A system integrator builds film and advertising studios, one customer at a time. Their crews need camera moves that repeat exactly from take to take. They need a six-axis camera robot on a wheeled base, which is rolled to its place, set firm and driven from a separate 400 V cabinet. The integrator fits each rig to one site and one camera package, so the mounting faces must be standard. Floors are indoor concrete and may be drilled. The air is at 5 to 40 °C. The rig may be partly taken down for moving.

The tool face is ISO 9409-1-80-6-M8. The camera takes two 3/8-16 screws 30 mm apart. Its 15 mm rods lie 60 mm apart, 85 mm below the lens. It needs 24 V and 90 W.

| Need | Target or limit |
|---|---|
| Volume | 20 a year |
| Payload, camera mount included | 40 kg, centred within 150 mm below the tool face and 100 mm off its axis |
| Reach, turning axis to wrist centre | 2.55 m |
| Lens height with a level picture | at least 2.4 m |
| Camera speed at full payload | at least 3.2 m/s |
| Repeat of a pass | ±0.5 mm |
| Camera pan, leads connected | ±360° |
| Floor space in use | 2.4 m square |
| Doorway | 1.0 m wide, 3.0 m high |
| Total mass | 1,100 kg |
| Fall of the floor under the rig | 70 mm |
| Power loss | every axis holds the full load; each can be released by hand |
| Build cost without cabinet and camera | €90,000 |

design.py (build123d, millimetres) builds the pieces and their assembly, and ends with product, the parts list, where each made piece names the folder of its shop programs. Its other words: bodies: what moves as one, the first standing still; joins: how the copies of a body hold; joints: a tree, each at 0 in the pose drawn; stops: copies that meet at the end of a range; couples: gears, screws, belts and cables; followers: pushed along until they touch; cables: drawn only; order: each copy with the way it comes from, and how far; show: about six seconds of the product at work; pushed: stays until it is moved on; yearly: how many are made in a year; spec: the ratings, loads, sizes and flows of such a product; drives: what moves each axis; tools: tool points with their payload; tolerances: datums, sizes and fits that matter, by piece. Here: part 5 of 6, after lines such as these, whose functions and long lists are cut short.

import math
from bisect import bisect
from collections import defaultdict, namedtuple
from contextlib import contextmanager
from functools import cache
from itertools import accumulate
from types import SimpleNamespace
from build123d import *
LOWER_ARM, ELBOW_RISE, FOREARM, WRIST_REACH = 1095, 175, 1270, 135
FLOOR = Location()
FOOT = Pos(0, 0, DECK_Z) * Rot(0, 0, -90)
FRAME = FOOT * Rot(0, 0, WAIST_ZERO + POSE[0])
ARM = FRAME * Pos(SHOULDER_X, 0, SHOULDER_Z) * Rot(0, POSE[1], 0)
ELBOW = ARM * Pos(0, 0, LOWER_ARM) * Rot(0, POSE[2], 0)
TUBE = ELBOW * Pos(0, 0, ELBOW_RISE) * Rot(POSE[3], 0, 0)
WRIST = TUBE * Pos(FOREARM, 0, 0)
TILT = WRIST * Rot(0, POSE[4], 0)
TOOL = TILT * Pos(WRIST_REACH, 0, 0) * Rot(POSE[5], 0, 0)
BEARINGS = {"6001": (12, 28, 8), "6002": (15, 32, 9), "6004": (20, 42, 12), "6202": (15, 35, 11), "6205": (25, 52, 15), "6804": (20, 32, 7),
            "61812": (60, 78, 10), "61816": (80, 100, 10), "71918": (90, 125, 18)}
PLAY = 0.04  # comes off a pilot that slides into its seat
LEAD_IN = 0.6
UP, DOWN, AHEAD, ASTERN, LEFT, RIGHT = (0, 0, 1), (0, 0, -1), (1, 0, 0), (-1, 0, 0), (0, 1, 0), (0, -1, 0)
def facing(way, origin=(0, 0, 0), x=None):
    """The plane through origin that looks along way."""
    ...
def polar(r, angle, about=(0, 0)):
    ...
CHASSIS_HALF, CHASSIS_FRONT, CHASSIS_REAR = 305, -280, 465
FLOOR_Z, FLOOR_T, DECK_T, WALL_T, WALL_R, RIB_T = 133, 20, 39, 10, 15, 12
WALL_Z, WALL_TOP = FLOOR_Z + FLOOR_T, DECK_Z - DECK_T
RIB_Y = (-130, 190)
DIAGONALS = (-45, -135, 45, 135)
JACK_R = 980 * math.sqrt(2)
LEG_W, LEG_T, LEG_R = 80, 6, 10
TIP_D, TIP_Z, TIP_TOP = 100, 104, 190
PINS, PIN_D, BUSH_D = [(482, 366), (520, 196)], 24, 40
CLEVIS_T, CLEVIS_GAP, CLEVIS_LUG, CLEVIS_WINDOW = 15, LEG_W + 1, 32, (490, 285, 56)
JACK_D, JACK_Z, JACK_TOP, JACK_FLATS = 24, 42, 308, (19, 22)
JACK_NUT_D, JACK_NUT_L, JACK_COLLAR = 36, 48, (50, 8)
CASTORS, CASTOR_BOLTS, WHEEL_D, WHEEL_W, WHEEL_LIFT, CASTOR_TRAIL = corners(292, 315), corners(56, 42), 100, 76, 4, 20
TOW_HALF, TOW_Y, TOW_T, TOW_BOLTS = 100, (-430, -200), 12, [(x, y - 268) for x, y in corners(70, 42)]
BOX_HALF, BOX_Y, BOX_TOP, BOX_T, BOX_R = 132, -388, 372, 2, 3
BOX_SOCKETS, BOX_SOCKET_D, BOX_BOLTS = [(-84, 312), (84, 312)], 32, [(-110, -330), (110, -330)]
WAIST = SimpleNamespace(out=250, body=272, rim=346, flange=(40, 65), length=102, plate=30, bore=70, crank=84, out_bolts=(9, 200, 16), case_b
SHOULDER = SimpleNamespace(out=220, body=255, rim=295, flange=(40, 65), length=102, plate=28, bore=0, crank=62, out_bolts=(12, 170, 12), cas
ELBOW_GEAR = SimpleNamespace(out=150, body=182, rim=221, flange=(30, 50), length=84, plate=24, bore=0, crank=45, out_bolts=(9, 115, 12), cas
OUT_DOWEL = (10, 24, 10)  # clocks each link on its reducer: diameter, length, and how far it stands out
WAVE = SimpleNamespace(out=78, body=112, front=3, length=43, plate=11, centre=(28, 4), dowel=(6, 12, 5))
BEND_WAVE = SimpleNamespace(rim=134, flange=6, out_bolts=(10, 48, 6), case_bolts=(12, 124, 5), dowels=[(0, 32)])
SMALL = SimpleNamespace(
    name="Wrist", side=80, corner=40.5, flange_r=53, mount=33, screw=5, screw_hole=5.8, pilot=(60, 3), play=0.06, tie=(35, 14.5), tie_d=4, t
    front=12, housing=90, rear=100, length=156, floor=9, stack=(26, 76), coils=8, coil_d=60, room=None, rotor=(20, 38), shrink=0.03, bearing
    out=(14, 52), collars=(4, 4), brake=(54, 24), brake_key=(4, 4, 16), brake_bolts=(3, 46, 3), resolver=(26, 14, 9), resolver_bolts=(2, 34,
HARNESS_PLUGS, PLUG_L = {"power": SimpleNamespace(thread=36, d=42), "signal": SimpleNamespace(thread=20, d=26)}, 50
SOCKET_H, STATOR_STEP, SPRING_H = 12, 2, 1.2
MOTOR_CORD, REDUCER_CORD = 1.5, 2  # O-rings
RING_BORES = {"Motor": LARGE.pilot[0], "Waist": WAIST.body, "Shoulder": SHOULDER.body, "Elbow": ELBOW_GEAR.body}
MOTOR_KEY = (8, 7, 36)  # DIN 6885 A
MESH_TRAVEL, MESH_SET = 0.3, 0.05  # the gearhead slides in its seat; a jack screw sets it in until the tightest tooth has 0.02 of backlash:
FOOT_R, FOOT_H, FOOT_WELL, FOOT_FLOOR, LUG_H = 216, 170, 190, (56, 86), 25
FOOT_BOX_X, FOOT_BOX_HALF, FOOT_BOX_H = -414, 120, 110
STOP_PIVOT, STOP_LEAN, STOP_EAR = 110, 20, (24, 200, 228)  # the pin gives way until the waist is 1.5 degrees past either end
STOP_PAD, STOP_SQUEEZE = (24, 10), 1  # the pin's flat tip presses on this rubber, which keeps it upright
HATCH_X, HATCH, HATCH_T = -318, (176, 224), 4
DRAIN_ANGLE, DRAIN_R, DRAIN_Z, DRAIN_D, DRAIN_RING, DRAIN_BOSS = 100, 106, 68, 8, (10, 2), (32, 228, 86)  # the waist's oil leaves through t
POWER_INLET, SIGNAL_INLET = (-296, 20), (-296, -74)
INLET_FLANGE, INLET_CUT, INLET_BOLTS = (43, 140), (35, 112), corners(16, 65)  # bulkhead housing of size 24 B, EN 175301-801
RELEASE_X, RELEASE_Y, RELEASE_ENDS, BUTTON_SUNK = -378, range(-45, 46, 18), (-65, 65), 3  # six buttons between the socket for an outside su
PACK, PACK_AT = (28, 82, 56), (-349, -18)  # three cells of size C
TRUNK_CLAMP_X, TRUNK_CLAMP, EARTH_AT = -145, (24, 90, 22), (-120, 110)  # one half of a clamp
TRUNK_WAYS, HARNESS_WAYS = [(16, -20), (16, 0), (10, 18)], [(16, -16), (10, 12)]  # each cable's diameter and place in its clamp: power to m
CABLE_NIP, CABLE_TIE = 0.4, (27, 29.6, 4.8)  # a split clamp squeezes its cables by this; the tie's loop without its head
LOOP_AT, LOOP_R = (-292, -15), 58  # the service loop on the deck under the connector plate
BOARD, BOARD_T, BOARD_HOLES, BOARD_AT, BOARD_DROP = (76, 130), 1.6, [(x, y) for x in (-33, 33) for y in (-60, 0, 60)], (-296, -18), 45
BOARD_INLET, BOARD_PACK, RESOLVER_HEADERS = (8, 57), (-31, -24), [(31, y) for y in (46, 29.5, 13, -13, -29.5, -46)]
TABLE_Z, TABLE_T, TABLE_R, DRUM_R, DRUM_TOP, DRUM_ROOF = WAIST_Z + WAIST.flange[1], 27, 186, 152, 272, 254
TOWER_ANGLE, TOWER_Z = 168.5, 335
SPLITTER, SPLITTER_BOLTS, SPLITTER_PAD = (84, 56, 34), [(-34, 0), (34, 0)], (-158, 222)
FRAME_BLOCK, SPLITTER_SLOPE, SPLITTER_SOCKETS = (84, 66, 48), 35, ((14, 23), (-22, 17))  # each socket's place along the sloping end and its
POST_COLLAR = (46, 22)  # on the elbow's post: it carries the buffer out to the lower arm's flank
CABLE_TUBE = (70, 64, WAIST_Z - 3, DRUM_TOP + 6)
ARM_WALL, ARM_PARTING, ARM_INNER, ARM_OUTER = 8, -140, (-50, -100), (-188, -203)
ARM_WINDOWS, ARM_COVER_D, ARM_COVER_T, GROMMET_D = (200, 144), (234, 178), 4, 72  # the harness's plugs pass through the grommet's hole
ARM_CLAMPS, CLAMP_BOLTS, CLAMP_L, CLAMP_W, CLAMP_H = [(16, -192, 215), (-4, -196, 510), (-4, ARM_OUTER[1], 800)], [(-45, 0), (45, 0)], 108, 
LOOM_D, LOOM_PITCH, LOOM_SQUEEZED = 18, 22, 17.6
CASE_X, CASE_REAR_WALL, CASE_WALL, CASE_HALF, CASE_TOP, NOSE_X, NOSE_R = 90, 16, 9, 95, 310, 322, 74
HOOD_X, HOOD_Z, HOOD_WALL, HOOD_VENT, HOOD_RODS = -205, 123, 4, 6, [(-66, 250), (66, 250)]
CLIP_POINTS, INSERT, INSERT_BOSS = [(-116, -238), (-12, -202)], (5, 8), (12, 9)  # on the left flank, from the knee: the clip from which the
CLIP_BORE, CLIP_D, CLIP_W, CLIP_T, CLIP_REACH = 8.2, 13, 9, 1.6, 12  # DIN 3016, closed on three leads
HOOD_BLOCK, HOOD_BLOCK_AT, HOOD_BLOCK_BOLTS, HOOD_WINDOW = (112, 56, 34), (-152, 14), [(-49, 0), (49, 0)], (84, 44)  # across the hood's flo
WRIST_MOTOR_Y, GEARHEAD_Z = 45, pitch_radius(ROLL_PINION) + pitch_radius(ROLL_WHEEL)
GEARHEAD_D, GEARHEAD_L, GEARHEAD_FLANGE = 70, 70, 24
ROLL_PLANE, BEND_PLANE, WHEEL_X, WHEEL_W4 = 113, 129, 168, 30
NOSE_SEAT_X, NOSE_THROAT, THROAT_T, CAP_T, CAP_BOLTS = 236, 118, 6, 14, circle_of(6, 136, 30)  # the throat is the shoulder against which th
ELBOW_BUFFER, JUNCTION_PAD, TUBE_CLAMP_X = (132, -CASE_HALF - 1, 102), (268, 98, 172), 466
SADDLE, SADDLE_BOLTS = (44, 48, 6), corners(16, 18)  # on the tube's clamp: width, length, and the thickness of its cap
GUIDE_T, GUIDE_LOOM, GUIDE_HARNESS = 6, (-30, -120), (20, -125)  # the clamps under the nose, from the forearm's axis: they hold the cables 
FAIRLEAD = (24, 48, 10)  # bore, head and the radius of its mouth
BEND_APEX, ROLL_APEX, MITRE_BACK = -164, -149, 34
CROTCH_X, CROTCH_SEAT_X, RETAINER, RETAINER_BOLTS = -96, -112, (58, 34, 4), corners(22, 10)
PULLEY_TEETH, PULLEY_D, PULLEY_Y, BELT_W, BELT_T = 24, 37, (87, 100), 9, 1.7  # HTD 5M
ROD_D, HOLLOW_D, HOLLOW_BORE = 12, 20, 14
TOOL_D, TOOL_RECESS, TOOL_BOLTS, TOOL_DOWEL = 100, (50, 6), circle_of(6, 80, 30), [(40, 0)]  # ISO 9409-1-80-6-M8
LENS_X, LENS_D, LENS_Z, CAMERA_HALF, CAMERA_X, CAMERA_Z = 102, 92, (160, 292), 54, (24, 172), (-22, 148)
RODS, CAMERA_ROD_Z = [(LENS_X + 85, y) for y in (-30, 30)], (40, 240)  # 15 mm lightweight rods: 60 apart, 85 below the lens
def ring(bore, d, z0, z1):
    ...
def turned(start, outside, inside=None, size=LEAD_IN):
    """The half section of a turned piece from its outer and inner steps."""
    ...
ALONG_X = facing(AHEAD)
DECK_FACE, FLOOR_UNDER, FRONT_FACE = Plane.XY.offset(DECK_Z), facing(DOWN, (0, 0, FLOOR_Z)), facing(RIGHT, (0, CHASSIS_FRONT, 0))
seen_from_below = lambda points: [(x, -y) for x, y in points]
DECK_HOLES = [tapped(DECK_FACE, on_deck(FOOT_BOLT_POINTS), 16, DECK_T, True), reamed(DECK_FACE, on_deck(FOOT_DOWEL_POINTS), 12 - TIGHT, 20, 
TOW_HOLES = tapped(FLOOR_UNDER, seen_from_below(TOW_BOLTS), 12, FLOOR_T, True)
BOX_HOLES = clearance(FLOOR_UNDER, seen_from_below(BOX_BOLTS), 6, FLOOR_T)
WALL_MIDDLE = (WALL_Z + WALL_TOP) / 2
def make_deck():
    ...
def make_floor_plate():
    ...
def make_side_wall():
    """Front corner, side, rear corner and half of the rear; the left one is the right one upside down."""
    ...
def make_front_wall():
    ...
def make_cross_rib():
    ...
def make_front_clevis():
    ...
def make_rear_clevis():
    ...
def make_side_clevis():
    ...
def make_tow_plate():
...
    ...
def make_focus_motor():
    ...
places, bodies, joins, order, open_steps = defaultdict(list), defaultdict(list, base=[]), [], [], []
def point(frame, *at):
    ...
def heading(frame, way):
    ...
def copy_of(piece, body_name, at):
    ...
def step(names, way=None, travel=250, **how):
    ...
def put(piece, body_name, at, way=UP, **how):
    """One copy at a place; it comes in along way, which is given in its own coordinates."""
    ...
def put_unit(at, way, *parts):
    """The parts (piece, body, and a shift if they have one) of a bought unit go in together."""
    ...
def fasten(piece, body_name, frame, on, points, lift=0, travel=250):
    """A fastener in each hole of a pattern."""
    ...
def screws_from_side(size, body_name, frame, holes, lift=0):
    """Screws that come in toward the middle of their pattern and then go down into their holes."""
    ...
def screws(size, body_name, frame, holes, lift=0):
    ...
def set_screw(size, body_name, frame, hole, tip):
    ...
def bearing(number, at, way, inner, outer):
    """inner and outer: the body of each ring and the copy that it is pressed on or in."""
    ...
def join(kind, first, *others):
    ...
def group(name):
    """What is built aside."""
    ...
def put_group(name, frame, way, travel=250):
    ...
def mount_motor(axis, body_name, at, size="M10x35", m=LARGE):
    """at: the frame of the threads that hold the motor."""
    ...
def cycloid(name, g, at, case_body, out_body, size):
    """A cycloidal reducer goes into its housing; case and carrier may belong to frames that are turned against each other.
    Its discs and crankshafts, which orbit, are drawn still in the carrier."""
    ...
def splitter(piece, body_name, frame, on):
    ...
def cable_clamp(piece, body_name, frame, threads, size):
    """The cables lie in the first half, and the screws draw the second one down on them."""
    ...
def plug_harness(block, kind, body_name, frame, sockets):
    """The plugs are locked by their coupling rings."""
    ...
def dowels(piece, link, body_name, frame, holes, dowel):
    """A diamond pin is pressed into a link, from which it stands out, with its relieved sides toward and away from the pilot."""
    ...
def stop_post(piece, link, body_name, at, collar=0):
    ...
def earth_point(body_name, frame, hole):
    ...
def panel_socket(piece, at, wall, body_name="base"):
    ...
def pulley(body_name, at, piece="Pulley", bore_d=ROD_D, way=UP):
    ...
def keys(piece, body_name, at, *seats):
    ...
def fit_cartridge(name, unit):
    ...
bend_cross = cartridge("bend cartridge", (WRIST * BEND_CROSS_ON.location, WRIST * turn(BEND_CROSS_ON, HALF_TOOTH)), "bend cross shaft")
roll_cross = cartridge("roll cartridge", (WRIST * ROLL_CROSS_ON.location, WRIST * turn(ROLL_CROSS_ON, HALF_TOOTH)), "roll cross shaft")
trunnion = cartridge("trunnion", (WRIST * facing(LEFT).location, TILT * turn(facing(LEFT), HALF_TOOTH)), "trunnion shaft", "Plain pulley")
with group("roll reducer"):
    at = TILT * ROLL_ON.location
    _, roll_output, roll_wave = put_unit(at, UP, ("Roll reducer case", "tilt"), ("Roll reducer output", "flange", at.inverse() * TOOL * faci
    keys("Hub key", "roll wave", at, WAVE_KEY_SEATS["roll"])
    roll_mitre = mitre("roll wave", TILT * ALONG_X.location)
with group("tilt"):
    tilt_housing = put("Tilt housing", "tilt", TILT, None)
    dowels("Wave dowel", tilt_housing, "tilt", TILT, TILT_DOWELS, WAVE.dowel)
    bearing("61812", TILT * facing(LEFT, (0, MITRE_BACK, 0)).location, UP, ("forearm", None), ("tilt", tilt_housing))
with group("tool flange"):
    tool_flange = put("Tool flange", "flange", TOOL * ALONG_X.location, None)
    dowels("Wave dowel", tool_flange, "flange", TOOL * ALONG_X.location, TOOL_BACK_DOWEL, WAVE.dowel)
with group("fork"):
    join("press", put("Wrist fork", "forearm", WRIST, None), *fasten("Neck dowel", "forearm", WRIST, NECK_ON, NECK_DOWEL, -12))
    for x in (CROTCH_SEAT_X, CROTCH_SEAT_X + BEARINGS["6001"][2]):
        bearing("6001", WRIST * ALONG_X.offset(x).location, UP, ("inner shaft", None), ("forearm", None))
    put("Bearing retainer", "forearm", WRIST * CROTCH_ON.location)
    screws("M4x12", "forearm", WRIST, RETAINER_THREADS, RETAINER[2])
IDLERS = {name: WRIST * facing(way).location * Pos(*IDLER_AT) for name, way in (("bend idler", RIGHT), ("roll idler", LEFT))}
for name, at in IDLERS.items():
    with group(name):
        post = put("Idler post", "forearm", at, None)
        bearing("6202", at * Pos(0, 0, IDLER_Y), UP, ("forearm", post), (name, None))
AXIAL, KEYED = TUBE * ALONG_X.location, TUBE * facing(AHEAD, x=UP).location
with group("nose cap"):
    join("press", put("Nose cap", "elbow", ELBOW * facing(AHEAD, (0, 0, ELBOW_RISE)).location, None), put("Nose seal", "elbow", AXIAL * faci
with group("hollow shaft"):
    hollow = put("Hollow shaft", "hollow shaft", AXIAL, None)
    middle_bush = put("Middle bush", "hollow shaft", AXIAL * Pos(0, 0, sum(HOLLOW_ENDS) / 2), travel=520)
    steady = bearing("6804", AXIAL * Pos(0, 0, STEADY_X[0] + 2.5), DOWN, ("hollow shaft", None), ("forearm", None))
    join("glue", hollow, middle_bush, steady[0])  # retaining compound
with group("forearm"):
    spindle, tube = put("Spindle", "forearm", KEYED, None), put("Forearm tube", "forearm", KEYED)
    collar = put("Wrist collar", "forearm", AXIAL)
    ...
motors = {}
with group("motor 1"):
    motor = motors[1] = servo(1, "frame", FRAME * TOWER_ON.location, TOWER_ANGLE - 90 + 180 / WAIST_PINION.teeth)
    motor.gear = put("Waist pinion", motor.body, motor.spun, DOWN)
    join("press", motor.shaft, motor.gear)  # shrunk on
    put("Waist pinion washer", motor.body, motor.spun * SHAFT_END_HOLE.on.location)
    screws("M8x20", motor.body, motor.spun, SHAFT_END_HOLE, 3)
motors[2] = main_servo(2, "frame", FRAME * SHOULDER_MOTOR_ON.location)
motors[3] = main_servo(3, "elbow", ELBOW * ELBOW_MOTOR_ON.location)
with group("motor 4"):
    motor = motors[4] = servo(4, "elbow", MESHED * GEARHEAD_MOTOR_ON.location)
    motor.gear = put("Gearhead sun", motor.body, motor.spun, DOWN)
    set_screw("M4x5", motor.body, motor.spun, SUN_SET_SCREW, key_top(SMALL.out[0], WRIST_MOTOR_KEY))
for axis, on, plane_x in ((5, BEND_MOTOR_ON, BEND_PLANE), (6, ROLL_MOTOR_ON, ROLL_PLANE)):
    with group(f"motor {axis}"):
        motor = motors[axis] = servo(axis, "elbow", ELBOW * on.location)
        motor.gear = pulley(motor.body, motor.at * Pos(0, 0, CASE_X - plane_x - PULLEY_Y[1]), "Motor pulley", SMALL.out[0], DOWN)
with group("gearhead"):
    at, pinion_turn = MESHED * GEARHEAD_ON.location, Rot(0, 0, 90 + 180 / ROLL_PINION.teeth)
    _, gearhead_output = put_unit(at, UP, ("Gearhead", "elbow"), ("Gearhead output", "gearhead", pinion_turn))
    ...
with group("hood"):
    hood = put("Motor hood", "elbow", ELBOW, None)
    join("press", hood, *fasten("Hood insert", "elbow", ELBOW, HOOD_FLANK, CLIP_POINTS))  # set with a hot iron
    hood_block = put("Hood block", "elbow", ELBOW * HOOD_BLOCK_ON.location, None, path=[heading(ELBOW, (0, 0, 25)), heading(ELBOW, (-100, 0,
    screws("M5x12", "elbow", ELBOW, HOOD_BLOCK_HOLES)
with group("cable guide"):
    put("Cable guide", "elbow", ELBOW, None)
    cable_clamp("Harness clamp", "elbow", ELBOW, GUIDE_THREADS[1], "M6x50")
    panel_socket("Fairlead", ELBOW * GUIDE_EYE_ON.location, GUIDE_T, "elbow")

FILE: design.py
with group("upper arm"):
    elbow_housing = put("Elbow housing", "elbow", ELBOW, None)
    put_group("forearm", TUBE, AHEAD)
    join("press", elbow_housing, front_ring, rear_ring)  # the housing is warmed to 90 C, and they slide in
    screws_from_side("M5x25", "elbow", ELBOW, CAP_THREADS._replace(points=[p for p in CAP_BOLTS if p not in GUIDE_BOLTS]), CAP_T)
    put_group("cable guide", ELBOW, DOWN)
    screws_from_side("M5x30", "elbow", ELBOW, CAP_THREADS._replace(points=GUIDE_BOLTS), CAP_T + GUIDE_T)
    put("Loom clamp", "elbow", ELBOW * GUIDE_LOOM_ON.location, travel=40)
    screws("M6x16", "elbow", ELBOW, GUIDE_THREADS[0], 8)
    motor_belts = [put("Motor belt", "elbow", TUBE * facing(ASTERN, (x + PULLEY_Y[1], 0, 0), way).location, None, in_place="threaded") for x, way in ((BEND_PLANE, LEFT), (ROLL_PLANE, RIGHT))]
    put_group("gearhead", ELBOW, ASTERN)
    for axis, size, on in ((4, "M5x50", GEARHEAD_MOTOR_ON), (5, "M5x25", BEND_MOTOR_ON), (6, "M5x25", ROLL_MOTOR_ON)):
        mount_motor(axis, "elbow", ELBOW * on.location, size, SMALL)
    set_screw("M8x16", "elbow", ELBOW, MESH_SCREW, ELBOW_RISE + GEARHEAD_Z - MESH_SET + (GEARHEAD_D - PLAY) / 2)
    put("Belt cover", "elbow", ELBOW * BELT_WINDOW_ON.location)
    screws("M5x12", "elbow", ELBOW, BELT_COVER_THREADS, ARM_COVER_T)
    fasten("Hood rod", "elbow", ELBOW, CASE_REAR, HOOD_THREADS.points, CASE_X - HOOD_X + 6)
    put_group("hood", ELBOW, ASTERN, 350)
    put("Hood lid", "elbow", ELBOW, ASTERN)
    fasten("Dome nut", "elbow", ELBOW, CASE_REAR, HOOD_THREADS.points, CASE_X - HOOD_X)
    elbow_gear = cycloid("Elbow", ELBOW_GEAR, (ELBOW * ELBOW_ON.location, ARM * ARM_HUBS[1][1].location), "elbow", "lower arm", "M8x35")
    mount_motor(3, "elbow", motors[3].at)
    plug_harness(hood_block, "Angled harness", "elbow", ELBOW * HOOD_BLOCK_ON.location, HOOD_SOCKETS)
    nose_block = splitter("Nose block", "elbow", ELBOW, JUNCTION_ON)
    join("snap", nose_block, *[put("Loom plug", "elbow", ELBOW * JUNCTION_ON.location * on.location, travel=20) for on in LOOM_SOCKETS])  # locked by their coupling rings
    fasten("Lead clip", "elbow", ELBOW, HOOD_FLANK, CLIP_POINTS)
    screws("M4x10", "elbow", ELBOW, INSERT_HOLES, CLIP_T)
    stop_post("Elbow post", elbow_housing, "elbow", ELBOW * ELBOW_BUFFER_ON.location, POST_COLLAR[1])
    put("Oil plug", "elbow", ELBOW * GREASE_PLUG.on.location)
    fasten("Oil plug", "elbow", ELBOW, ELBOW_OIL.on, ELBOW_OIL.points, -ELBOW_OIL.sink[1])
    at = AXIAL * Pos(0, 0, TUBE_CLAMP_X)
    join("clamp", put("Tube clamp", "forearm", at, None, in_place="opened"), spindle)
    put("Saddle cap", "forearm", at, LEFT)
    screws("M4x12", "forearm", at, SADDLE_THREADS, SADDLE[2])
    put_group("fork", WRIST, AHEAD)
    screws_from_side("M6x30", "forearm", AXIAL, COLLAR_HOLES)
    put("Tail washer", "inner shaft", AXIAL * ROD_END_HOLE.on.location)
    screws("M4x10", "inner shaft", AXIAL, ROD_END_HOLE, 1.5)
    put_group("tilt", TILT, AHEAD)
    at = WRIST * BEND_ON.location
    _, bend_output, bend_wave = put_unit(at, UP, ("Bend reducer case", "forearm"), ("Bend reducer output", "tilt", at.inverse() * TILT * BEND_ON.location), ("Bend wave generator", "bend wave"))
    screws("M5x16", "forearm", WRIST, BEND_THREADS, BEND_WAVE.flange)
    screws("M6x16", "tilt", TILT, TILT_SCREWS)
    put_group("roll reducer", TILT, AHEAD)
    screws("M4x45", "tilt", TILT * ROLL_ON.location, ROLL_CASE_HOLES)
    fit_cartridge("trunnion", trunnion)
    keys("Hub key", "bend wave", at, WAVE_KEY_SEATS["bend"])
    bend_pulley = pulley("bend wave", WRIST * facing(RIGHT).location, "Plain pulley")
    put_group("tool flange", TOOL, AHEAD)
    screws("M6x16", "flange", TOOL * ALONG_X.location, TOOL_HOLES[2])
    fit_cartridge("bend cartridge", bend_cross)
    fit_cartridge("roll cartridge", roll_cross)
    bend_belt, roll_belt = (put(piece, "forearm", WRIST * facing(way).location, None, in_place="threaded") for piece, way in (("Bend belt", RIGHT), ("Roll belt", LEFT)))
    for name, at in IDLERS.items():
        put_group(name, at, UP)
        screws("M5x35", "forearm", at, IDLER_HOLE)
    for on in CHEEKS:
        put("Wrist cover", "forearm", WRIST * on.location)
        screws("M3x12", "forearm", WRIST * on.location, COVER_HOLES)

# ---------------------------------------------------------------- arm
with group("connector plate"):
    put("Connector plate", "base", FOOT, None)
    panel_socket("Inlet socket", FOOT * HATCH_TOP.location * Pos(*SIGNAL_INLET), HATCH_T)
    put("Power inlet", "base", FOOT * POWER_INLET_ON.location)
    screws("M4x16", "base", FOOT, HATCH_HOLES[4], 4)
    fasten("Nut M4", "base", FOOT, flip(POWER_INLET_ON), INLET_BOLTS, HATCH_T)
    put("Backup pack", "base", FOOT, DOWN)
    screws("M3x10", "base", FOOT, HATCH_HOLES[3])
    put("Brake release unit", "base", FOOT, DOWN)
    screws("M4x12", "base", FOOT, HATCH_HOLES[1])
    step([copy_of("Board spacer", "base", FOOT * HATCH_ON.location * Pos(*p)) for p in BOARD_POINTS], DOWN)
    screws("M3x10", "base", FOOT, HATCH_HOLES[2])
    BOARD_PLACE = FOOT * Pos(*BOARD_AT, FOOT_BOX_H - BOARD_DROP) * Rot(180, 0, 0)
    put("Measurement board", "base", BOARD_PLACE)
    fasten("Screw M3x8", "base", BOARD_PLACE, Plane.XY.offset(BOARD_T), BOARD_HOLES)

with group("foot"):
    foot = put("Foot", "base", FOOT, None)
    dowels("Reducer dowel", foot, "base", FOOT, FOOT_OUT_DOWEL, OUT_DOWEL)
    join("glue", foot, stop_pad := put("Stop pad", "base", FOOT * STOP_AT * Pos(0, 0, STOP_FLOOR)))
    stop_pin = put("Stop pin", "stop pin", FOOT * STOP_AT * Pos(0, 0, STOP_PIVOT))
    join("press", foot, put("Stop pivot", "base", FOOT * STOP_ON.offset(-34).location))
    fasten("Drain O-ring", "base", FOOT, DRAIN_PORT.on, DRAIN_PORT.points, -DRAIN_PORT.sink[1] / 2)
    put("Drain plug", "base", FOOT * DRAIN_PLUG.on.offset(-2).location)

with group("lower arm"):
    lower_arm = put("Lower arm", "lower arm", ARM, None)
    for holes in ARM_DOWELS:
        dowels("Reducer dowel", lower_arm, "lower arm", ARM, holes, OUT_DOWEL)
    join("press", lower_arm, put("Cup plug", "lower arm", ARM * CUP_SEAT.on.offset(-LEAD_IN).location))

with group("centre gear"):  # the gear stands on the press's table and takes its bearing by the inner ring
    centre_gear = put("Waist centre gear", "centre gear", FRAME * Rot(0, 0, TOWER_ANGLE), None)
    _, gear_ring = bearing("61816", FRAME * Pos(0, 0, DRUM_ROOF), UP, ("centre gear", centre_gear), ("frame", None))

with group("arm"):
    frame = put("Frame", "frame", FRAME, None)
    join("press", frame, put("Cable tube seal", "frame", FRAME * TUBE_SEAL_SEAT.on.offset(-TUBE_SEAL[2]).location))
    put_group("centre gear", FRAME, DOWN)
    join("press", frame, gear_ring)  # the frame is warmed to 70 C, and the outer ring slides in
    waist_gear = cycloid("Waist", WAIST, (FRAME * WAIST_ON.location, FOOT * WAIST_ON.location), "frame", "base", "M12x45")
    join("glue", waist_gear[1], put("Cable tube", "base", FOOT, DOWN))  # retaining compound, which also keeps the oil in
    put_group("foot", FOOT, DOWN)
    screws("M16x45", "base", FOOT, FOOT_CARRIER_HOLES)
    frame_block = splitter("Frame block", "frame", FRAME, FRAME_SPLITTER_ON)  # its three trunks are threaded down through the waist
    cable_clamp("Trunk clamp", "base", FOOT, TRUNK_CLAMP_THREADS, "M6x55")
    earth_point("base", FOOT, EARTH_THREAD)
    step(["@connector plate"], path=[heading(FOOT, (0, 0, PACK[2] + 10)), heading(FOOT, (-300, 0, 0))])
    screws("M5x12", "base", FOOT, HATCH_HOLES[0])
    mount_motor(1, "frame", motors[1].at)
    shoulder_gear = cycloid("Shoulder", SHOULDER, (FRAME * SHOULDER_ON.location, ARM * ARM_HUBS[0][1].location), "frame", "lower arm", "M10x45")
    mount_motor(2, "frame", motors[2].at)
    for plugs in (WAIST_OIL, SHOULDER_OIL):
        fasten("Oil plug", "frame", FRAME, plugs.on, plugs.points)
    stop_post("Stop post", frame, "frame", FRAME * FRAME_BUFFER_ON.location)
    put_group("lower arm", ARM, RIGHT)
    screws("M12x45", "lower arm", ARM, ARM_CUTS[0][1])
    earth_point("lower arm", ARM, ARM_EARTH)
    put_group("upper arm", ARM, LEFT)
    screws("M12x40", "lower arm", ARM, ARM_CUTS[1][1])
    # The harness's free end is threaded through the elbow cover, the lower arm and the shoulder cover before the covers are screwed down.
    for piece, threads in zip(("Shoulder cover", "Elbow cover"), ARM_COVER_THREADS):
        cover = put(piece, "lower arm", ARM * threads.on.location)
        screws("M5x12", "lower arm", ARM, threads, ARM_COVER_T)
        join("snap", cover, put("Grommet", "lower arm", ARM * threads.on.location))
    put("Cable tie", "lower arm", ARM * facing(LEFT, (-0.5, ARM_OUTER[0] - 14 - CABLE_TIE[2] / 2, 0)).location, None, in_place="tied")  # binds the earth lead to the harness
    plug_harness(frame_block, "Straight harness", "frame", FRAME * FRAME_SPLITTER_ON.location, FRAME_SOCKETS)
    join("snap", lower_arm, put("Core plug", "lower arm", ARM * ARM_PLUG_HOLE.on.location))
    for threads in ARM_BOSS_THREADS:
        screws("M6x12", "lower arm", ARM, threads)
    for threads in CLAMP_THREADS:
        put("Loom clamp", "lower arm", ARM * threads.on.location)
        screws("M6x20", "lower arm", ARM, threads, 8)

# ---------------------------------------------------------------- outriggers
LEGS = [Rot(0, 0, angle) for angle in DIAGONALS]
across = lambda leg, y: leg * facing(RIGHT, (0, y, 0)).location
jacks = []
for k, leg in enumerate(LEGS, 1):
    with group(f"outrigger {k}"):
        tip_at = leg * Pos(JACK_R, 0, 0)
        sides = [put("Outrigger side", "base", across(leg, LEG_W / 2), None)]
        webs = [put("Top strap", "base", leg), put("Bottom strap", "base", leg, DOWN)]
        sides.append(put("Outrigger side", "base", across(leg, LEG_T - LEG_W / 2)))
        webs += [*fasten("Root bush", "base", across(leg, LEG_W / 2), Plane.XY, PINS), tip := put("Outrigger tip", "base", tip_at * Pos(0, 0, TIP_Z), AHEAD)]
        for side in sides:
            join("weld", side, *webs)  # MIG
        join("weld", webs[1], put("Tip shoe", "base", leg * SHOE_ON.location))
        join("press", tip, nut := put("Jack nut", "base", tip_at * Pos(0, 0, TIP_Z), DOWN))
        put("Jack screw", f"jack {k}", tip_at)
        jacks.append([put("Jack lock nut", f"lock nut {k}", tip_at * Pos(0, 0, TIP_Z - JACK_COLLAR[1] - 12), DOWN), nut])
        put_unit(tip_at, DOWN, ("Foot pad", f"jack {k}"), ("Foot sole", f"jack {k}"), ("Foot ball", f"jack {k}"))

with group("front box"):
    box = put("Front box", "base", FLOOR, None)
    join("press", box, *step([copy_of("Clinch nut", "base", Pos(*p, WALL_Z + BOX_T)) for p in BOX_BOLTS], path=[(0, 0, 10), (0, 100, 0)]))
    for p in BOX_SOCKETS:
        panel_socket("Camera feed socket", facing(RIGHT, (0, BOX_Y, 0)).location * Pos(*p), BOX_T)

with group("camera"):
    put("Cage base", "flange", TOOL, None)
    put("Riser", "flange", TOOL, ASTERN)
    screws("M6x20", "flange", TOOL, BASE_HOLES[1])
    rods = fasten("Lens rod", "flange", TOOL, Plane.XY.offset(CAMERA_ROD_Z[0]), RODS)
    for hole in ROD_SCREWS:
        set_screw("M5x8", "flange", TOOL, hole, RODS[1][1] + 7.5)
    join("clamp", put("Focus motor", "flange", TOOL), rods[1])
    put("Camera", "flange", TOOL, ASTERN)
    fasten("Camera screw", "flange", TOOL, BASE_UNDER, CAMERA_BOLTS)

# ---------------------------------------------------------------- chassis, and all together
open_steps.append([])
floor_plate = put("Floor plate", "base", FLOOR, None)
walls = [put("Side wall", "base", Pos(0, 0, WALL_MIDDLE) * Rot(0, angle, 0), way) for angle, way in ((0, UP), (180, DOWN))]
front_wall = put("Front wall", "base", FLOOR)
ribs = [put("Cross rib", "base", facing(RIGHT, (0, y + RIB_T / 2, WALL_Z)).location, LEFT) for y in RIB_Y]
join("weld", floor_plate, *walls, front_wall, *ribs)  # MIG fillets
join("weld", walls[0], walls[1], front_wall, *ribs)
join("weld", walls[1], front_wall, *ribs)
for k, leg in enumerate(LEGS):
    for y, kind in zip((CLEVIS_GAP / 2 + CLEVIS_T, -CLEVIS_GAP / 2), (("Front", "Front"), ("Front", "Front"), ("Rear", "Side"), ("Side", "Rear"))[k]):
        join("weld", put(f"{kind} clevis", "base", across(leg, y), LEFT), floor_plate, walls[k % 2])
deck = put("Deck", "base", FLOOR)
join("weld", deck, *walls, front_wall)
for k, p in enumerate(CASTORS, 1):
    at = Pos(*p, FLOOR_Z)
    put_unit(at, DOWN, ("Castor plate", "base"), ("Castor fork", f"castor {k}"), ("Castor wheel", f"wheel {k}", Pos(0, CASTOR_TRAIL, AXLE_Z)))
    fasten("Screw M10x25", "base", at, facing(DOWN, (0, 0, -7)), CASTOR_BOLTS)
put_group("front box", FLOOR, RIGHT)
screws("M6x30", "base", FLOOR, BOX_HOLES)
put("Tow plate", "base", Pos(0, 0, FLOOR_Z - TOW_T), DOWN)
screws("M12x30", "base", FLOOR, TOW_HOLES, TOW_T)
put("Cowl", "base", FLOOR, RIGHT)

for holes, size in zip(COWL_HOLES, ("M10x40", "M10x30", "M10x40")):
    screws(size, "base", FLOOR, holes)
for k, leg in enumerate(LEGS, 1):
    put_group(f"outrigger {k}", leg, AHEAD)
    outer = facing(LEFT if k in (1, 4) else RIGHT)
    pins = [(x, z if outer.z_dir.Y < 0 else -z) for x, z in PINS]
    fasten("Root pin", "base", leg, outer, pins, PIN_GRIP / 2)
    fasten("Pin washer", "base", leg, flip(outer), seen_from_below(pins), PIN_GRIP / 2)
    fasten("Screw M12x25", "base", leg, flip(outer), seen_from_below(pins), PIN_GRIP / 2 + 3)
join("press", deck, *fasten("Foot dowel", "base", FLOOR, DECK_FACE, DECK_HOLES[1].points, -18))
put_group("arm", FOOT, UP)
screws_from_side("M16x60", "base", FOOT, FOOT_BOLTS)
join("press", tool_flange, *fasten("Flange dowel", "flange", TOOL, ALONG_X, TOOL_DOWEL, -9))
put("Cage top", "flange", TOOL, AHEAD)
screws("M8x20", "flange", TOOL, TOP_HOLES[0])
put("Cage side", "flange", TOOL, RIGHT)
fasten("Screw M6x20", "flange", TOOL, CAGE_WALL, CORNER_BOLTS[0], -6.5)
put_group("camera", TOOL, LEFT)
fasten("Screw M6x20", "flange", TOOL, CAGE_WALL, CORNER_BOLTS[1], -6.5)
order.extend(open_steps.pop())


# ================================================================ cables
def via(body_name, frame):
    """Makes the points of a cable's way on one link: a place and a heading in the link's own coordinates."""
    return lambda at, way: [body_name, point(frame, *at), heading(frame, Vector(way).normalized())]


on_floor, on_foot, on_frame, on_arm = via("base", FLOOR), via("base", FOOT), via("frame", FRAME), via("lower arm", ARM)
on_elbow, on_tube, on_tool, on_board = via("elbow", ELBOW), via("forearm", TUBE), via("flange", TOOL), via("base", BOARD_PLACE)


def cable(d, *through, finish="black rubber"):
    return {"d": d, "finish": finish, "through": list(through)}


def waist_passage(x, y):
    """Up through the hollow waist, where the bundle has room to twist."""
    return [via("base", FOOT * Rot(0, 0, -90))((x, y, 68), UP), via("frame", FRAME * Rot(0, 0, -55))((x, y, 175), UP), on_frame((x, y, CABLE_TUBE[3]), UP)]


def clamped(body_name, frame, threads, way):
    """A cable's way through a split clamp."""
    return [via(body_name, frame * threads.on.location)((side * TRUNK_CLAMP[0] / 2, way[1], TRUNK_CLAMP[2]), AHEAD) for side in (-1, 1)]


def trunk(k, *start):
    """Power to motors 1 and 2 (k = 0), power to motors 3 to 6, or feedback: through the clamp under the foot and up the waist to the frame's block."""
    (x, y), entry = TRUNK_PLACES[k], TRUNK_ENTRIES[k]
    return cable(TRUNK_WAYS[k][0], *start, *clamped("base", FOOT, TRUNK_CLAMP_THREADS, TRUNK_WAYS[k]), on_foot((-64, -x, 18), AHEAD), *waist_passage(x, y), on_frame((x, -66, 328), RIGHT),
                 on_frame((entry, -128, 321), (0, -1, -0.3)), on_frame((entry, SPLITTER_PAD[0] - 22, FRAME_BLOCK_TOP), DOWN))


def service_loop(r, z, *angles):
    """Half a turn on the deck. It lets the connector plate rise 200 mm and be turned over, with all its leads on."""
    return [on_foot((*polar(r, a, LOOP_AT), z), (*polar(1, a + 90), 0)) for a in angles]


def plug_end(axis, k):
    plug, on = motor_sockets(motors[axis].size)[k]
    return via(motors[axis].on, motors[axis].at * on.location)((plug.d, 0, SOCKET_H + plug.d / 2), ASTERN)


def motor_leads(motor):
    """Inside a motor: winding and brake to the power socket, resolver and PTC protector to the feedback socket."""
    m, at = motor.size, via(motor.on, motor.at)
    power, feedback = (via(motor.on, motor.at * on.location)((0, 0, -6), UP) for _, on in motor_sockets(m))
    winding = [at((m.leads[0], 0, m.stack[1] + m.coils), UP), at((m.leads[0], 0, m.rear + 4), UP)]
    protector = [at((m.leads[0], 0.36 * m.leads[1], z), UP) for z in (m.stack[1] + m.coils, m.rear + 4)]
    if m is not SMALL:
        return [cable(1.5, *protector, at((62, 10, 175), (-0.1, 1, 1)), feedback), cable(4, *winding, at((62, -8, 175), (-0.1, -1, 1)), power),
                cable(2, at((44, -18, brake_end(m)), (0.6, 0, 1)), power), cable(3, at((24, 9, brake_end(m) + 9), AHEAD), feedback)]
    return [cable(1, *protector, at((m.leads[0], 3, brake_end(m)), UP), feedback), cable(2.5, *winding, at((m.leads[0], 0, brake_end(m)), UP), power),
            cable(2, at((20, -13, brake_end(m)), UP), power), cable(2, at((9, 7, brake_end(m) + m.resolver[1]), (1, 0.3, 1)), feedback)]


def camera_loom(k):
    """One of the three hoses that run outside the arm, k = -1, 0 or 1. It is threaded through the waist plug first. Its arch at the elbow has the slack that the stretched arm takes up."""
    x, z = BOX_SOCKETS[k >= 0]
    z += (0, 9, -9)[k + 1]
    clamps = [on_arm((cx - k * LOOM_PITCH, cy - LOOM_SQUEEZED / 2, cz + dz), UP) for cx, cy, cz in ARM_CLAMPS for dz in (-20, 20)]
    return cable(LOOM_D, on_floor((x, BOX_Y + BOX_T + 16, z), LEFT), on_floor((x, CHASSIS_FRONT + 10, z), LEFT), on_floor((40 * k, RIB_Y[0], z), LEFT), on_floor((19 * k, -8, WALL_TOP), UP), *waist_passage(-19 * k, 8),
                 on_frame((-19 * k, -62, 348), RIGHT), on_frame((25 - 14 * k, -205 - 14 * k, 325), (1, -1.2, -0.35)), on_frame((135 - 5 * k, -250 - 20 * k, 310), (1, -0.1, 0.3)), on_frame((232 - 20 * k, -245, 470), UP), *clamps,
                 on_arm((30 - 18 * k, -240, 1015 + 10 * k), (1, -0.25, 1.3)), on_elbow((255, -280, -26 + 19 * k), (1, -0.1, 0.3)), on_elbow((395, -205, 32 + 19 * k), (0.1, 1, 0.3)),
                 *[via("elbow", ELBOW * GUIDE_LOOM_ON.location)((k * LOOM_PITCH, y, LOOM_SQUEEZED / 2), RIGHT) for y in (20, -20)], on_elbow((336 + 2 * k, 86 - 5 * k, 28 + 20 * k), (-1, 1, 0)),
                 via("elbow", ELBOW * JUNCTION_ON.location * LOOM_SOCKETS[k + 1].location)((0, 0, LOOM_PLUG[1]), DOWN))


def coil(body_name, frame, turns):
    """A retractile coil along x, drawn shut, with its two tails."""
    on, r = via(body_name, frame), LEAD_COIL / 2
    loops = [on((LEAD_PITCH * n / 4, *polar(r, -90 * n)), (LEAD_PITCH / math.pi / LEAD_COIL, *polar(1, -90 * n - 90))) for n in range(4 * turns + 1)]
    return [on((-r, r, r), AHEAD), *loops, on((LEAD_PITCH * turns + r, r, -r), AHEAD)]


def along_hood(k):
    """A camera lead runs back through one clip, turns up, and runs forward through the other."""
    at, (out, up) = via("elbow", ELBOW * HOOD_FLANK.location * CLIP_LOOP.location), polar(LEAD_D / math.sqrt(3), -120 * k)
    (rear, high), (front, low) = CLIP_POINTS
    return [*[at((low + up, out, x), DOWN) for x in (front + CLIP_W / 2, rear - CLIP_W / 2)], at(((low + high) / 2, out, rear - CLIP_W / 2 - (low - high) / 2 - up), ASTERN),
            *[at((high - up, out, rear + side * CLIP_W / 2), UP) for side in (-1, 1)]]


def camera_lead(k):
    """Power, video and lens control hang from the tube clamp, whose saddle grips them, to the back of the camera. Each has two retractile coils.
    The one along the hood pays the lead out through the fairlead as it winds round the tube, and draws it back. The one behind the cage gives what it winds round wrist and camera."""
    plug, on_eye = Pos(*CAMERA_PLUGS[k + 1], CAMERA_Z[0] - CAMERA_PLUG[1]), via("elbow", ELBOW * GUIDE_EYE_ON.location)
    roll_coil = coil("elbow", ELBOW * Pos(*ROLL_COIL_AT) * Rot(180 - 120 * k, 0, 0) * Pos(0, -COIL_NEST, 0), ROLL_TURNS)
    wrist_coil = coil("flange", TOOL * plug * Rot(WRIST_COIL_LEAN, 0, 0) * Rot(0, WRIST_COIL_RISE - 90, 0) * Pos(-LEAD_PITCH * WRIST_TURNS - 36, 3 * k - 18, 12), WRIST_TURNS)
    slack = [on_elbow((x - 6 * k, y, ELBOW_RISE + z), way) for (x, y, z), way in (((392, 122, 50), (0.2, 0.1, -1)), ((396, 92, 14), RIGHT), ((398, 52, 46), (0, -0.6, 0.8)))]
    return cable(LEAD_D, on_elbow((JUNCTION_PAD[0] - 18 + 12 * k, JUNCTION_PAD[1] + 17, JUNCTION_PAD[2] + SPLITTER[1] / 2), UP), *[on_elbow((x, 117 - 4 * abs(k), 219 + 3 * k), ASTERN) for x in (225 + 6 * k, 95)],
                 *along_hood(k), *roll_coil, *[on_eye((*polar(5, -120 * k), z), UP) for z in (-GUIDE_T - 7, FAIRLEAD[2])], *slack, on_tube((408 - 6 * k, 16 - 5 * k, 63), (0.7, -1, 0.15)),
                 *[on_tube((TUBE_CLAMP_X + side * SADDLE[1] / 2, -LEAD_SPACING * k, LEAD_R), AHEAD) for side in (-1, 1)], on_tube((535, 40 - 6 * k, 50 + 5 * k), (1, 1, -0.6)),
                 on_tube((605 + 28 * k, 70, -20), (1, 0.7, -0.8)), on_tube((700, 168 + 14 * k, -76 + 24 * k), (1, 0.9, -0.15)), on_tube((835, 272 + 38 * k, -74 + 6 * k), (1, 0.35, -0.05)),
                 *wrist_coil, via("flange", TOOL * plug)((0, 0, 0), UP))


def upper_harness(k):
    """Power (k = 0) or feedback, from the frame's block through the lower arm to the block under the motor hood. It has a plug at each end, and comes out whole."""
    plug, s = list(HARNESS_PLUGS.values())[k], (6, -8)[k]
    return cable(HARNESS_WAYS[k][0], via("frame", FRAME * FRAME_SPLITTER_ON.location * FRAME_SOCKETS[k])((0, 0, PLUG_L), UP), on_frame((138 - 1.5 * s, -206, 330 + s), (0.1, -0.55, 1)), on_frame((150 - s, -252, 440), (0.25, 0, 1)),
                 on_arm((-s, ARM_OUTER[0] - 14, 0), LEFT), on_arm((-s, -148, 60), UP), on_arm((-s, -158, LOWER_ARM - 55), UP), on_arm((-s, ARM_OUTER[1] - 8, LOWER_ARM), RIGHT),
                 on_elbow((55, -264, 8 + s), (1, 0, 0.1)), on_elbow((195, -240, 24 + s), (1, 0.3, 0.2)), on_elbow((298, -165, 52 + s), (0.4, 1, 0.1)),
                 *clamped("elbow", ELBOW, GUIDE_THREADS[1], HARNESS_WAYS[k]), on_elbow((205, 110 + s, 46 + s), (-1, 0.2, 0.3)), on_elbow((70, 108 + s, 101), (-1, -0.25, 0.05)), on_elbow((-40, 66 + 2 * s, 96), (-1, -0.4, 0)),
                 via("elbow", ELBOW * HOOD_BLOCK_ON.location * HOOD_SOCKETS[k])((plug.d, 0, SOCKET_H + plug.d / 2), ASTERN))


def frame_lead(axis, k):
    """Power (k = 0) or feedback from the frame's block to motor 1 or 2."""
    x, z = -58 + 12 * k, 274 + 18 * axis
    far = [on_frame((-110, 140, 350 + 15 * k), (-1, 0.1, 1))] if axis == 1 else [on_frame((10, 140 - 20 * k, 410 + 30 * k), (0.8, 0.4, 1))]
    return cable((10 if axis == 1 else 13, 6)[k], on_frame((x + 24, SPLITTER_PAD[0] - 13 * axis, FRAME_BLOCK_TOP), UP), on_frame((x, -110, z + 4), LEFT), on_frame((x, 70, z), LEFT), *far, plug_end(axis, k))


def hood_lead(axis, k):
    """Power or feedback from the block under the hood to motor 3, 4, 5 or 6. The hood's lid comes off to reach the plugs; with them pulled, the hood slides off with its block."""
    (x, y), s, top = HOOD_BLOCK_AT, 22 * k - 11, HOOD_Z + HOOD_WALL + HOOD_BLOCK[2]
    if axis == 3:
        return cable(10 - 4 * k, on_elbow((x - 13 + 12 * k, y + 36 + k, HOOD_Z), DOWN), on_elbow((x + 20, 104 + s, 70 + 12 * k), (1, 1.2, 0.1)), on_elbow((-55, 124 + s / 2, 100 - s * k), (1, 0.2, 0.1)), plug_end(3, k))
    if axis == 4:
        return cable(6, on_elbow((x + 10, s, top), UP), on_elbow((x + 18, -42 + s, 226 - s), (0.4, -0.3, 1)), plug_end(4, k))
    side = -1 if axis == 5 else 1
    across = side * WRIST_MOTOR_Y + s
    return cable(6, on_elbow((x - 20, across - 10 * side, top), UP), on_elbow((x + 2, across, top + 22), (1, 0.2 * side, 0)), on_elbow((-107, across, 157), AHEAD), plug_end(axis, k))


LEAD_COIL, LEAD_PITCH, COIL_NEST, ROLL_COIL_AT, ROLL_TURNS = 24, 4.2, 17, (-122, 118, 258), 30
WRIST_COIL_LEAN, WRIST_COIL_RISE, WRIST_TURNS = 44, 2, 84
INLET_Z, FRAME_BLOCK_TOP = FOOT_BOX_H - 16, SPLITTER_PAD[1] + FRAME_BLOCK[1] / 2
TRUNK_PLACES, TRUNK_ENTRIES = [(-16, -11), (2, -12), (17, -11)], (-10, 7, 22)  # in the waist beside the three hoses, and along the frame's block
BREAKOUT = on_foot((LOOP_AT[0] - 30, LOOP_AT[1], 36), ASTERN)
cables = [
    *[trunk(k, on_foot((POWER_INLET[0] + 8.5 - 17 * k, POWER_INLET[1] + 46, INLET_Z + HATCH_T), DOWN), *service_loop(LOOP_R + 18 * k, 12, 150 + 10 * k, 240, 330)) for k in (0, 1)],
    *[cable(3, on_board((*header, BOARD_T + 6), UP), BREAKOUT) for header in RESOLVER_HEADERS],
    trunk(2, BREAKOUT, on_foot((-375, -52, 34), RIGHT), on_foot((-325, -92, 34), AHEAD), on_foot((-225, -57, 35), (1, 0.6, 0))),
    cable(6, on_foot((*SIGNAL_INLET, INLET_Z), DOWN), on_board((BOARD_INLET[0], BOARD[1] / 2 + 10, 0), UP), on_board((*BOARD_INLET, BOARD_T + 8), DOWN)),
    cable(7, on_foot((RELEASE_X + 14, POWER_INLET[1] + 30, INLET_Z - 8), AHEAD), on_foot((POWER_INLET[0] - 10, POWER_INLET[1] + 30, INLET_Z + HATCH_T), (1, 0, 1))),
    cable(3, on_foot((*PACK_AT, FOOT_BOX_H - PACK[2]), DOWN), on_board((*BOARD_PACK, BOARD_T + 8), DOWN)),
    cable(4, on_foot((POWER_INLET[0] + 12, POWER_INLET[1] + 33, INLET_Z + HATCH_T), DOWN), *service_loop(LOOP_R - 12, 8, 145, 240, 330), on_foot((-200, 30, 30), (1, 1, 0.4)), on_foot((EARTH_AT[0] - 18, EARTH_AT[1], FOOT_FLOOR[0] - 4.7), AHEAD),
          finish="green-yellow plastic"),
    # The lower arm's earth lead runs beside the harness from the frame's block.
    cable(4, on_frame((FRAME_BLOCK[0] / 2 - 8, SPLITTER_PAD[0] - 26, FRAME_BLOCK_TOP), UP), on_frame((100, -204, 335), (0.45, -0.35, 1)), on_frame((142, -230, 430), (0.45, -0.1, 1)),
          on_arm((0, ARM_OUTER[0] - 14, -11.5), LEFT), on_arm((-6, -160, -11), (-0.5, 1, 0)), on_arm((-10, -105, -10), (0.3, 1, 0.3)), via("lower arm", ARM * ARM_EARTH.on.location)((-18, 0, 3.7), AHEAD), finish="green-yellow plastic"),
    upper_harness(0), upper_harness(1),
    *[frame_lead(axis, k) for axis in (1, 2) for k in (0, 1)], *[hood_lead(axis, k) for axis in (3, 4, 5, 6) for k in (0, 1)],
    *[lead for motor in motors.values() for lead in motor_leads(motor)],
    *[make(k) for make in (camera_loom, camera_lead) for k in (-1, 0, 1)],
    cable(4, on_tool((60, -30, CAMERA_Z[0]), DOWN), on_tool((100, -70, -85), AHEAD), on_tool((144, -46, CAMERA_Z[0]), UP)),
    cable(4, on_tool((140, CAMERA_HALF + 8, 110), LEFT), on_tool((165, 85, 160), UP), on_tool((166, 50, LENS_Z[0] + 48), (0, -0.6, 1))),
]


def copies(piece, part):
    return [at * part for at in places[piece]]


if __name__ == "__main__":
    assembly = Compound(children=[
        *copies("Floor plate", make_floor_plate()),  # Floor plate
        *copies("Deck", make_deck()),  # Deck
        *copies("Foot", make_foot()),  # Foot
        *copies("Frame", make_frame()),  # Frame
        *copies("Lower arm", make_lower_arm()),  # Lower arm
        *copies("Elbow housing", make_elbow_housing()),  # Elbow housing
        *copies("Cage side", make_cage_side()),  # Cage side
        *copies("Cage top", make_cage_top()),  # Cage top
        *copies("Flange dowel", make_dowel(8, 20)),  # Flange dowel
        *copies("Foot dowel", make_dowel(12, 32)),  # Foot dowel
        *copies("Reducer dowel", make_diamond_pin(*OUT_DOWEL)),  # Reducer dowel
        *copies("Wave dowel", make_diamond_pin(*WAVE.dowel)),  # Wave dowel
        *copies("Cross pin 12", make_dowel(8, 12)),  # Cross pin 12
        *copies("Cross pin 16", make_dowel(8, 16)),  # Cross pin 16
        *copies("Pin washer", make_ring(13, 37, 3)),  # Pin washer
        *copies("Root pin", make_root_pin()),  # Root pin
        *copies("Cowl", make_cowl()),  # Cowl
        *copies("Tow plate", make_tow_plate()),  # Tow plate
        *copies("Castor wheel", make_castor_wheel()),  # Castor wheel
        *copies("Castor fork", make_castor_fork()),  # Castor fork
        *copies("Castor plate", make_castor_plate()),  # Castor plate
        *copies("Side clevis", make_side_clevis()),  # Side clevis
        *copies("Rear clevis", make_rear_clevis()),  # Rear clevis
        *copies("Front clevis", make_front_clevis()),  # Front clevis
        *copies("Cross rib", make_cross_rib()),  # Cross rib
        *copies("Front wall", make_front_wall()),  # Front wall
        *copies("Side wall", make_side_wall()),  # Side wall
        *copies("Camera screw", make_camera_screw()),  # Camera screw
        *copies("Camera", make_camera()),  # Camera
        *copies("Focus motor", make_focus_motor()),  # Focus motor
        *copies("Lens rod", make_ring(9, 15, CAMERA_ROD_Z[1] - CAMERA_ROD_Z[0])),  # Lens rod
        *copies("Riser", make_riser()),  # Riser
        *copies("Cage base", make_cage_base()),  # Cage base
        *copies("Camera feed socket", make_panel_socket(BOX_SOCKET_D, 52, BOX_T)),  # Camera feed socket
        *copies("Clinch nut", make_clinch_nut()),  # Clinch nut
        *copies("Front box", make_front_box()),  # Front box
        *copies("Foot ball", make_pad_ball()),  # Foot ball
        *copies("Foot pad", make_foot_pad()),  # Foot pad
        *copies("Foot sole", make_foot_sole()),  # Foot sole
        *copies("Jack lock nut", make_nut(JACK_D, 36, 12)),  # Jack lock nut
        *copies("Jack screw", make_jack_screw()),  # Jack screw
        *copies("Jack nut", make_jack_nut()),  # Jack nut
        *copies("Outrigger tip", make_leg_tip()),  # Outrigger tip
        *copies("Root bush", make_leg_bush()),  # Root bush
        *copies("Bottom strap", make_bottom_strap()),  # Bottom strap
        *copies("Top strap", make_top_strap()),  # Top strap
        *copies("Tip shoe", make_tip_shoe()),  # Tip shoe
        *copies("Outrigger side", make_leg_side()),  # Outrigger side
        *copies("Loom clamp", make_loom_clamp()),  # Loom clamp
        *copies("Core plug", make_core_plug()),  # Core plug

        *copies("Cup plug", make_cup_plug()),  # Cup plug
        *copies("Drain plug", make_set_screw(12, 10)),  # Drain plug
        *copies("Drain O-ring", make_o_ring(*DRAIN_RING)),  # Drain O-ring
        *copies("Elbow cover", make_hub_cover(1)),  # Elbow cover
        *copies("Shoulder cover", make_hub_cover(0)),  # Shoulder cover
        *copies("Shoulder crankshaft", make_crankshaft(SHOULDER)),  # Shoulder crankshaft
        *copies("Shoulder cycloid disc", make_cycloid_disc(SHOULDER)),  # Shoulder cycloid disc
        *copies("Shoulder main bearing", make_main_bearing(SHOULDER)),  # Shoulder main bearing
        *copies("Shoulder reducer carrier", make_reducer_carrier(SHOULDER)),  # Shoulder reducer carrier
        *copies("Shoulder reducer case", make_reducer_case(SHOULDER)),  # Shoulder reducer case
        *copies("Shoulder O-ring", make_o_ring(RING_BORES["Shoulder"], REDUCER_CORD)),  # Shoulder O-ring
        *copies("Earth lug", make_lug()),  # Earth lug
        *copies("Earth washer", make_ring(6.4, 11, 0.7)),  # Earth washer
        *copies("Harness clamp", make_cable_clamp(HARNESS_WAYS)),  # Harness clamp
        *copies("Trunk clamp", make_cable_clamp(TRUNK_WAYS)),  # Trunk clamp
        *copies("Cable tube", make_cable_tube()),  # Cable tube
        *copies("Waist centre gear", make_centre_gear()),  # Waist centre gear
        *copies("Waist crankshaft", make_crankshaft(WAIST)),  # Waist crankshaft
        *copies("Waist cycloid disc", make_cycloid_disc(WAIST)),  # Waist cycloid disc
        *copies("Waist main bearing", make_main_bearing(WAIST)),  # Waist main bearing
        *copies("Waist reducer carrier", make_reducer_carrier(WAIST)),  # Waist reducer carrier
        *copies("Waist reducer case", make_reducer_case(WAIST)),  # Waist reducer case
        *copies("Waist O-ring", make_o_ring(RING_BORES["Waist"], REDUCER_CORD)),  # Waist O-ring
        *copies("Cable tube seal", make_seal(*TUBE_SEAL)),  # Cable tube seal
        *copies("Stop pivot", make_pull_dowel()),  # Stop pivot
        *copies("Stop pin", make_stop_pin()),  # Stop pin
        *copies("Stop pad", make_turned(turned(0, [STOP_PAD]))),  # Stop pad
        *copies("Measurement board", make_board()),  # Measurement board
        *copies("Board spacer", make_spacer()),  # Board spacer
        *copies("Brake release unit", make_brake_release()),  # Brake release unit
        *copies("Socket nut", make_nut(BOX_SOCKET_D, 36, 5)),  # Socket nut
        *copies("Inlet socket", make_panel_socket(BOX_SOCKET_D, 46, HATCH_T)),  # Inlet socket
        *copies("Power inlet", make_power_inlet()),  # Power inlet
        *copies("Nut M4", make_nut(4, 7, 3.2)),  # Nut M4
        *copies("Backup pack", make_backup_pack()),  # Backup pack
        *copies("Connector plate", make_connector_plate()),  # Connector plate
        *copies("Wrist cover", make_wrist_cover()),  # Wrist cover
        *copies("Roll belt", make_wrist_belt(-ROLL_APEX)),  # Roll belt
        *copies("Bend belt", make_wrist_belt(-BEND_APEX)),  # Bend belt
        *copies("Idler post", make_idler_post()),  # Idler post
        *copies("Bearing retainer", make_bearing_retainer()),  # Bearing retainer
        *copies("Gear spacer", make_ring(ROD_D + 0.2, 17, CROTCH_SEAT_X - ROLL_APEX - MITRE_BACK)),  # Gear spacer
        *copies("Tube clamp", make_tube_clamp()),  # Tube clamp
        *copies("Saddle cap", make_saddle_cap()),  # Saddle cap
        *copies("Oil plug", make_plug_screw(12, 17, 12)),  # Oil plug
        *copies("Buffer", make_buffer()),  # Buffer
        *copies("Stop post", make_stop_post()),  # Stop post
        *copies("Elbow post", make_elbow_post()),  # Elbow post
        *copies("Motor O-ring", make_o_ring(RING_BORES["Motor"], MOTOR_CORD)),  # Motor O-ring
        *copies("Elbow crankshaft", make_crankshaft(ELBOW_GEAR)),  # Elbow crankshaft
        *copies("Elbow cycloid disc", make_cycloid_disc(ELBOW_GEAR)),  # Elbow cycloid disc
        *copies("Elbow main bearing", make_main_bearing(ELBOW_GEAR)),  # Elbow main bearing
        *copies("Elbow reducer carrier", make_reducer_carrier(ELBOW_GEAR)),  # Elbow reducer carrier
        *copies("Elbow reducer case", make_reducer_case(ELBOW_GEAR)),  # Elbow reducer case
        *copies("Elbow O-ring", make_o_ring(RING_BORES["Elbow"], REDUCER_CORD)),  # Elbow O-ring
        *copies("Dome nut", make_dome_nut()),  # Dome nut
        *copies("Hood rod", make_rod(6, 315)),  # Hood rod
        *copies("Belt cover", make_belt_cover()),  # Belt cover
        *copies("Motor belt", make_belt(WRIST_MOTOR_Y)),  # Motor belt
        *copies("Grommet", make_grommet()),  # Grommet
        *copies("Cable tie", make_ring(*CABLE_TIE)),  # Cable tie
        *copies("Washer M5", make_ring(5.3, 10, 1)),  # Washer M5
        *copies("Frame block", make_frame_block()),  # Frame block
        *copies("Hood block", make_hood_block()),  # Hood block
        *copies("Straight harness power plug", make_straight_plug(HARNESS_PLUGS["power"])),  # Straight harness power plug
        *copies("Straight harness signal plug", make_straight_plug(HARNESS_PLUGS["signal"])),  # Straight harness signal plug
        *copies("Angled harness power plug", make_plug(HARNESS_PLUGS["power"])),  # Angled harness power plug
        *copies("Angled harness signal plug", make_plug(HARNESS_PLUGS["signal"])),  # Angled harness signal plug
        *copies("Nose block", make_nose_block()),  # Nose block
        *copies("Loom plug", make_loom_plug()),  # Loom plug
        *copies("Cable guide", make_cable_guide()),  # Cable guide
        *copies("Fairlead", make_fairlead()),  # Fairlead
        *copies("Lead clip", make_lead_clip()),  # Lead clip
        *copies("Hood insert", make_turned(ring(4, INSERT[0], -INSERT[1], 0))),  # Hood insert
        *copies("Motor hood", make_motor_hood()),  # Motor hood
        *copies("Hood lid", make_hood_lid()),  # Hood lid
        *copies("Pinion washer", make_ring(6.4, 30, 3)),  # Pinion washer
        *copies("Forearm pinion", make_roll_pinion()),  # Forearm pinion
        *copies("Gearhead key", make_key(GEARHEAD_KEY)),  # Gearhead key
        *copies("Gearhead output", make_gearhead_output()),  # Gearhead output
        *copies("Gearhead", make_gearhead()),  # Gearhead
        *copies("Motor pulley", make_pulley(SMALL.out[0])),  # Motor pulley
        *copies("Gearhead sun", make_gearhead_sun()),  # Gearhead sun
        *copies("Wrist motor cap", make_motor_cap(SMALL)),  # Wrist motor cap
        *copies("Wrist resolver rotor", make_resolver_rotor(SMALL)),  # Wrist resolver rotor
        *copies("Wrist resolver", make_resolver_stator(SMALL)),  # Wrist resolver
        *copies("Wrist brake disc", make_brake_disc(SMALL)),  # Wrist brake disc
        *copies("Wrist brake", make_brake(SMALL)),  # Wrist brake
        *copies("Wrist brake key", make_key(SMALL.brake_key)),  # Wrist brake key
        *copies("Wrist rear shield", make_rear_shield(SMALL)),  # Wrist rear shield
        *copies("Wrist preload spring", make_preload_spring(SMALL)),  # Wrist preload spring
        *copies("Wrist motor seal", make_seal(BEARINGS[SMALL.bearing][0], *SMALL.seal)),  # Wrist motor seal
        *copies("Wrist front shield", make_front_shield(SMALL)),  # Wrist front shield
        *copies("Wrist stator", make_stator(SMALL)),  # Wrist stator
        *copies("Wrist motor housing", make_motor_housing(SMALL)),  # Wrist motor housing
        *copies("Wrist rotor", make_rotor(SMALL)),  # Wrist rotor
        *copies("Wrist motor shaft", make_motor_shaft(SMALL)),  # Wrist motor shaft
        *copies("Elbow input gear", make_input_gear()),  # Elbow input gear
        *copies("Shoulder input gear", make_input_gear()),  # Shoulder input gear
        *copies("Waist pinion", make_waist_pinion()),  # Waist pinion
        *copies("Waist pinion washer", make_ring(8.4, 30, 3)),  # Waist pinion washer
        *copies("Motor key", make_key(MOTOR_KEY)),  # Motor key
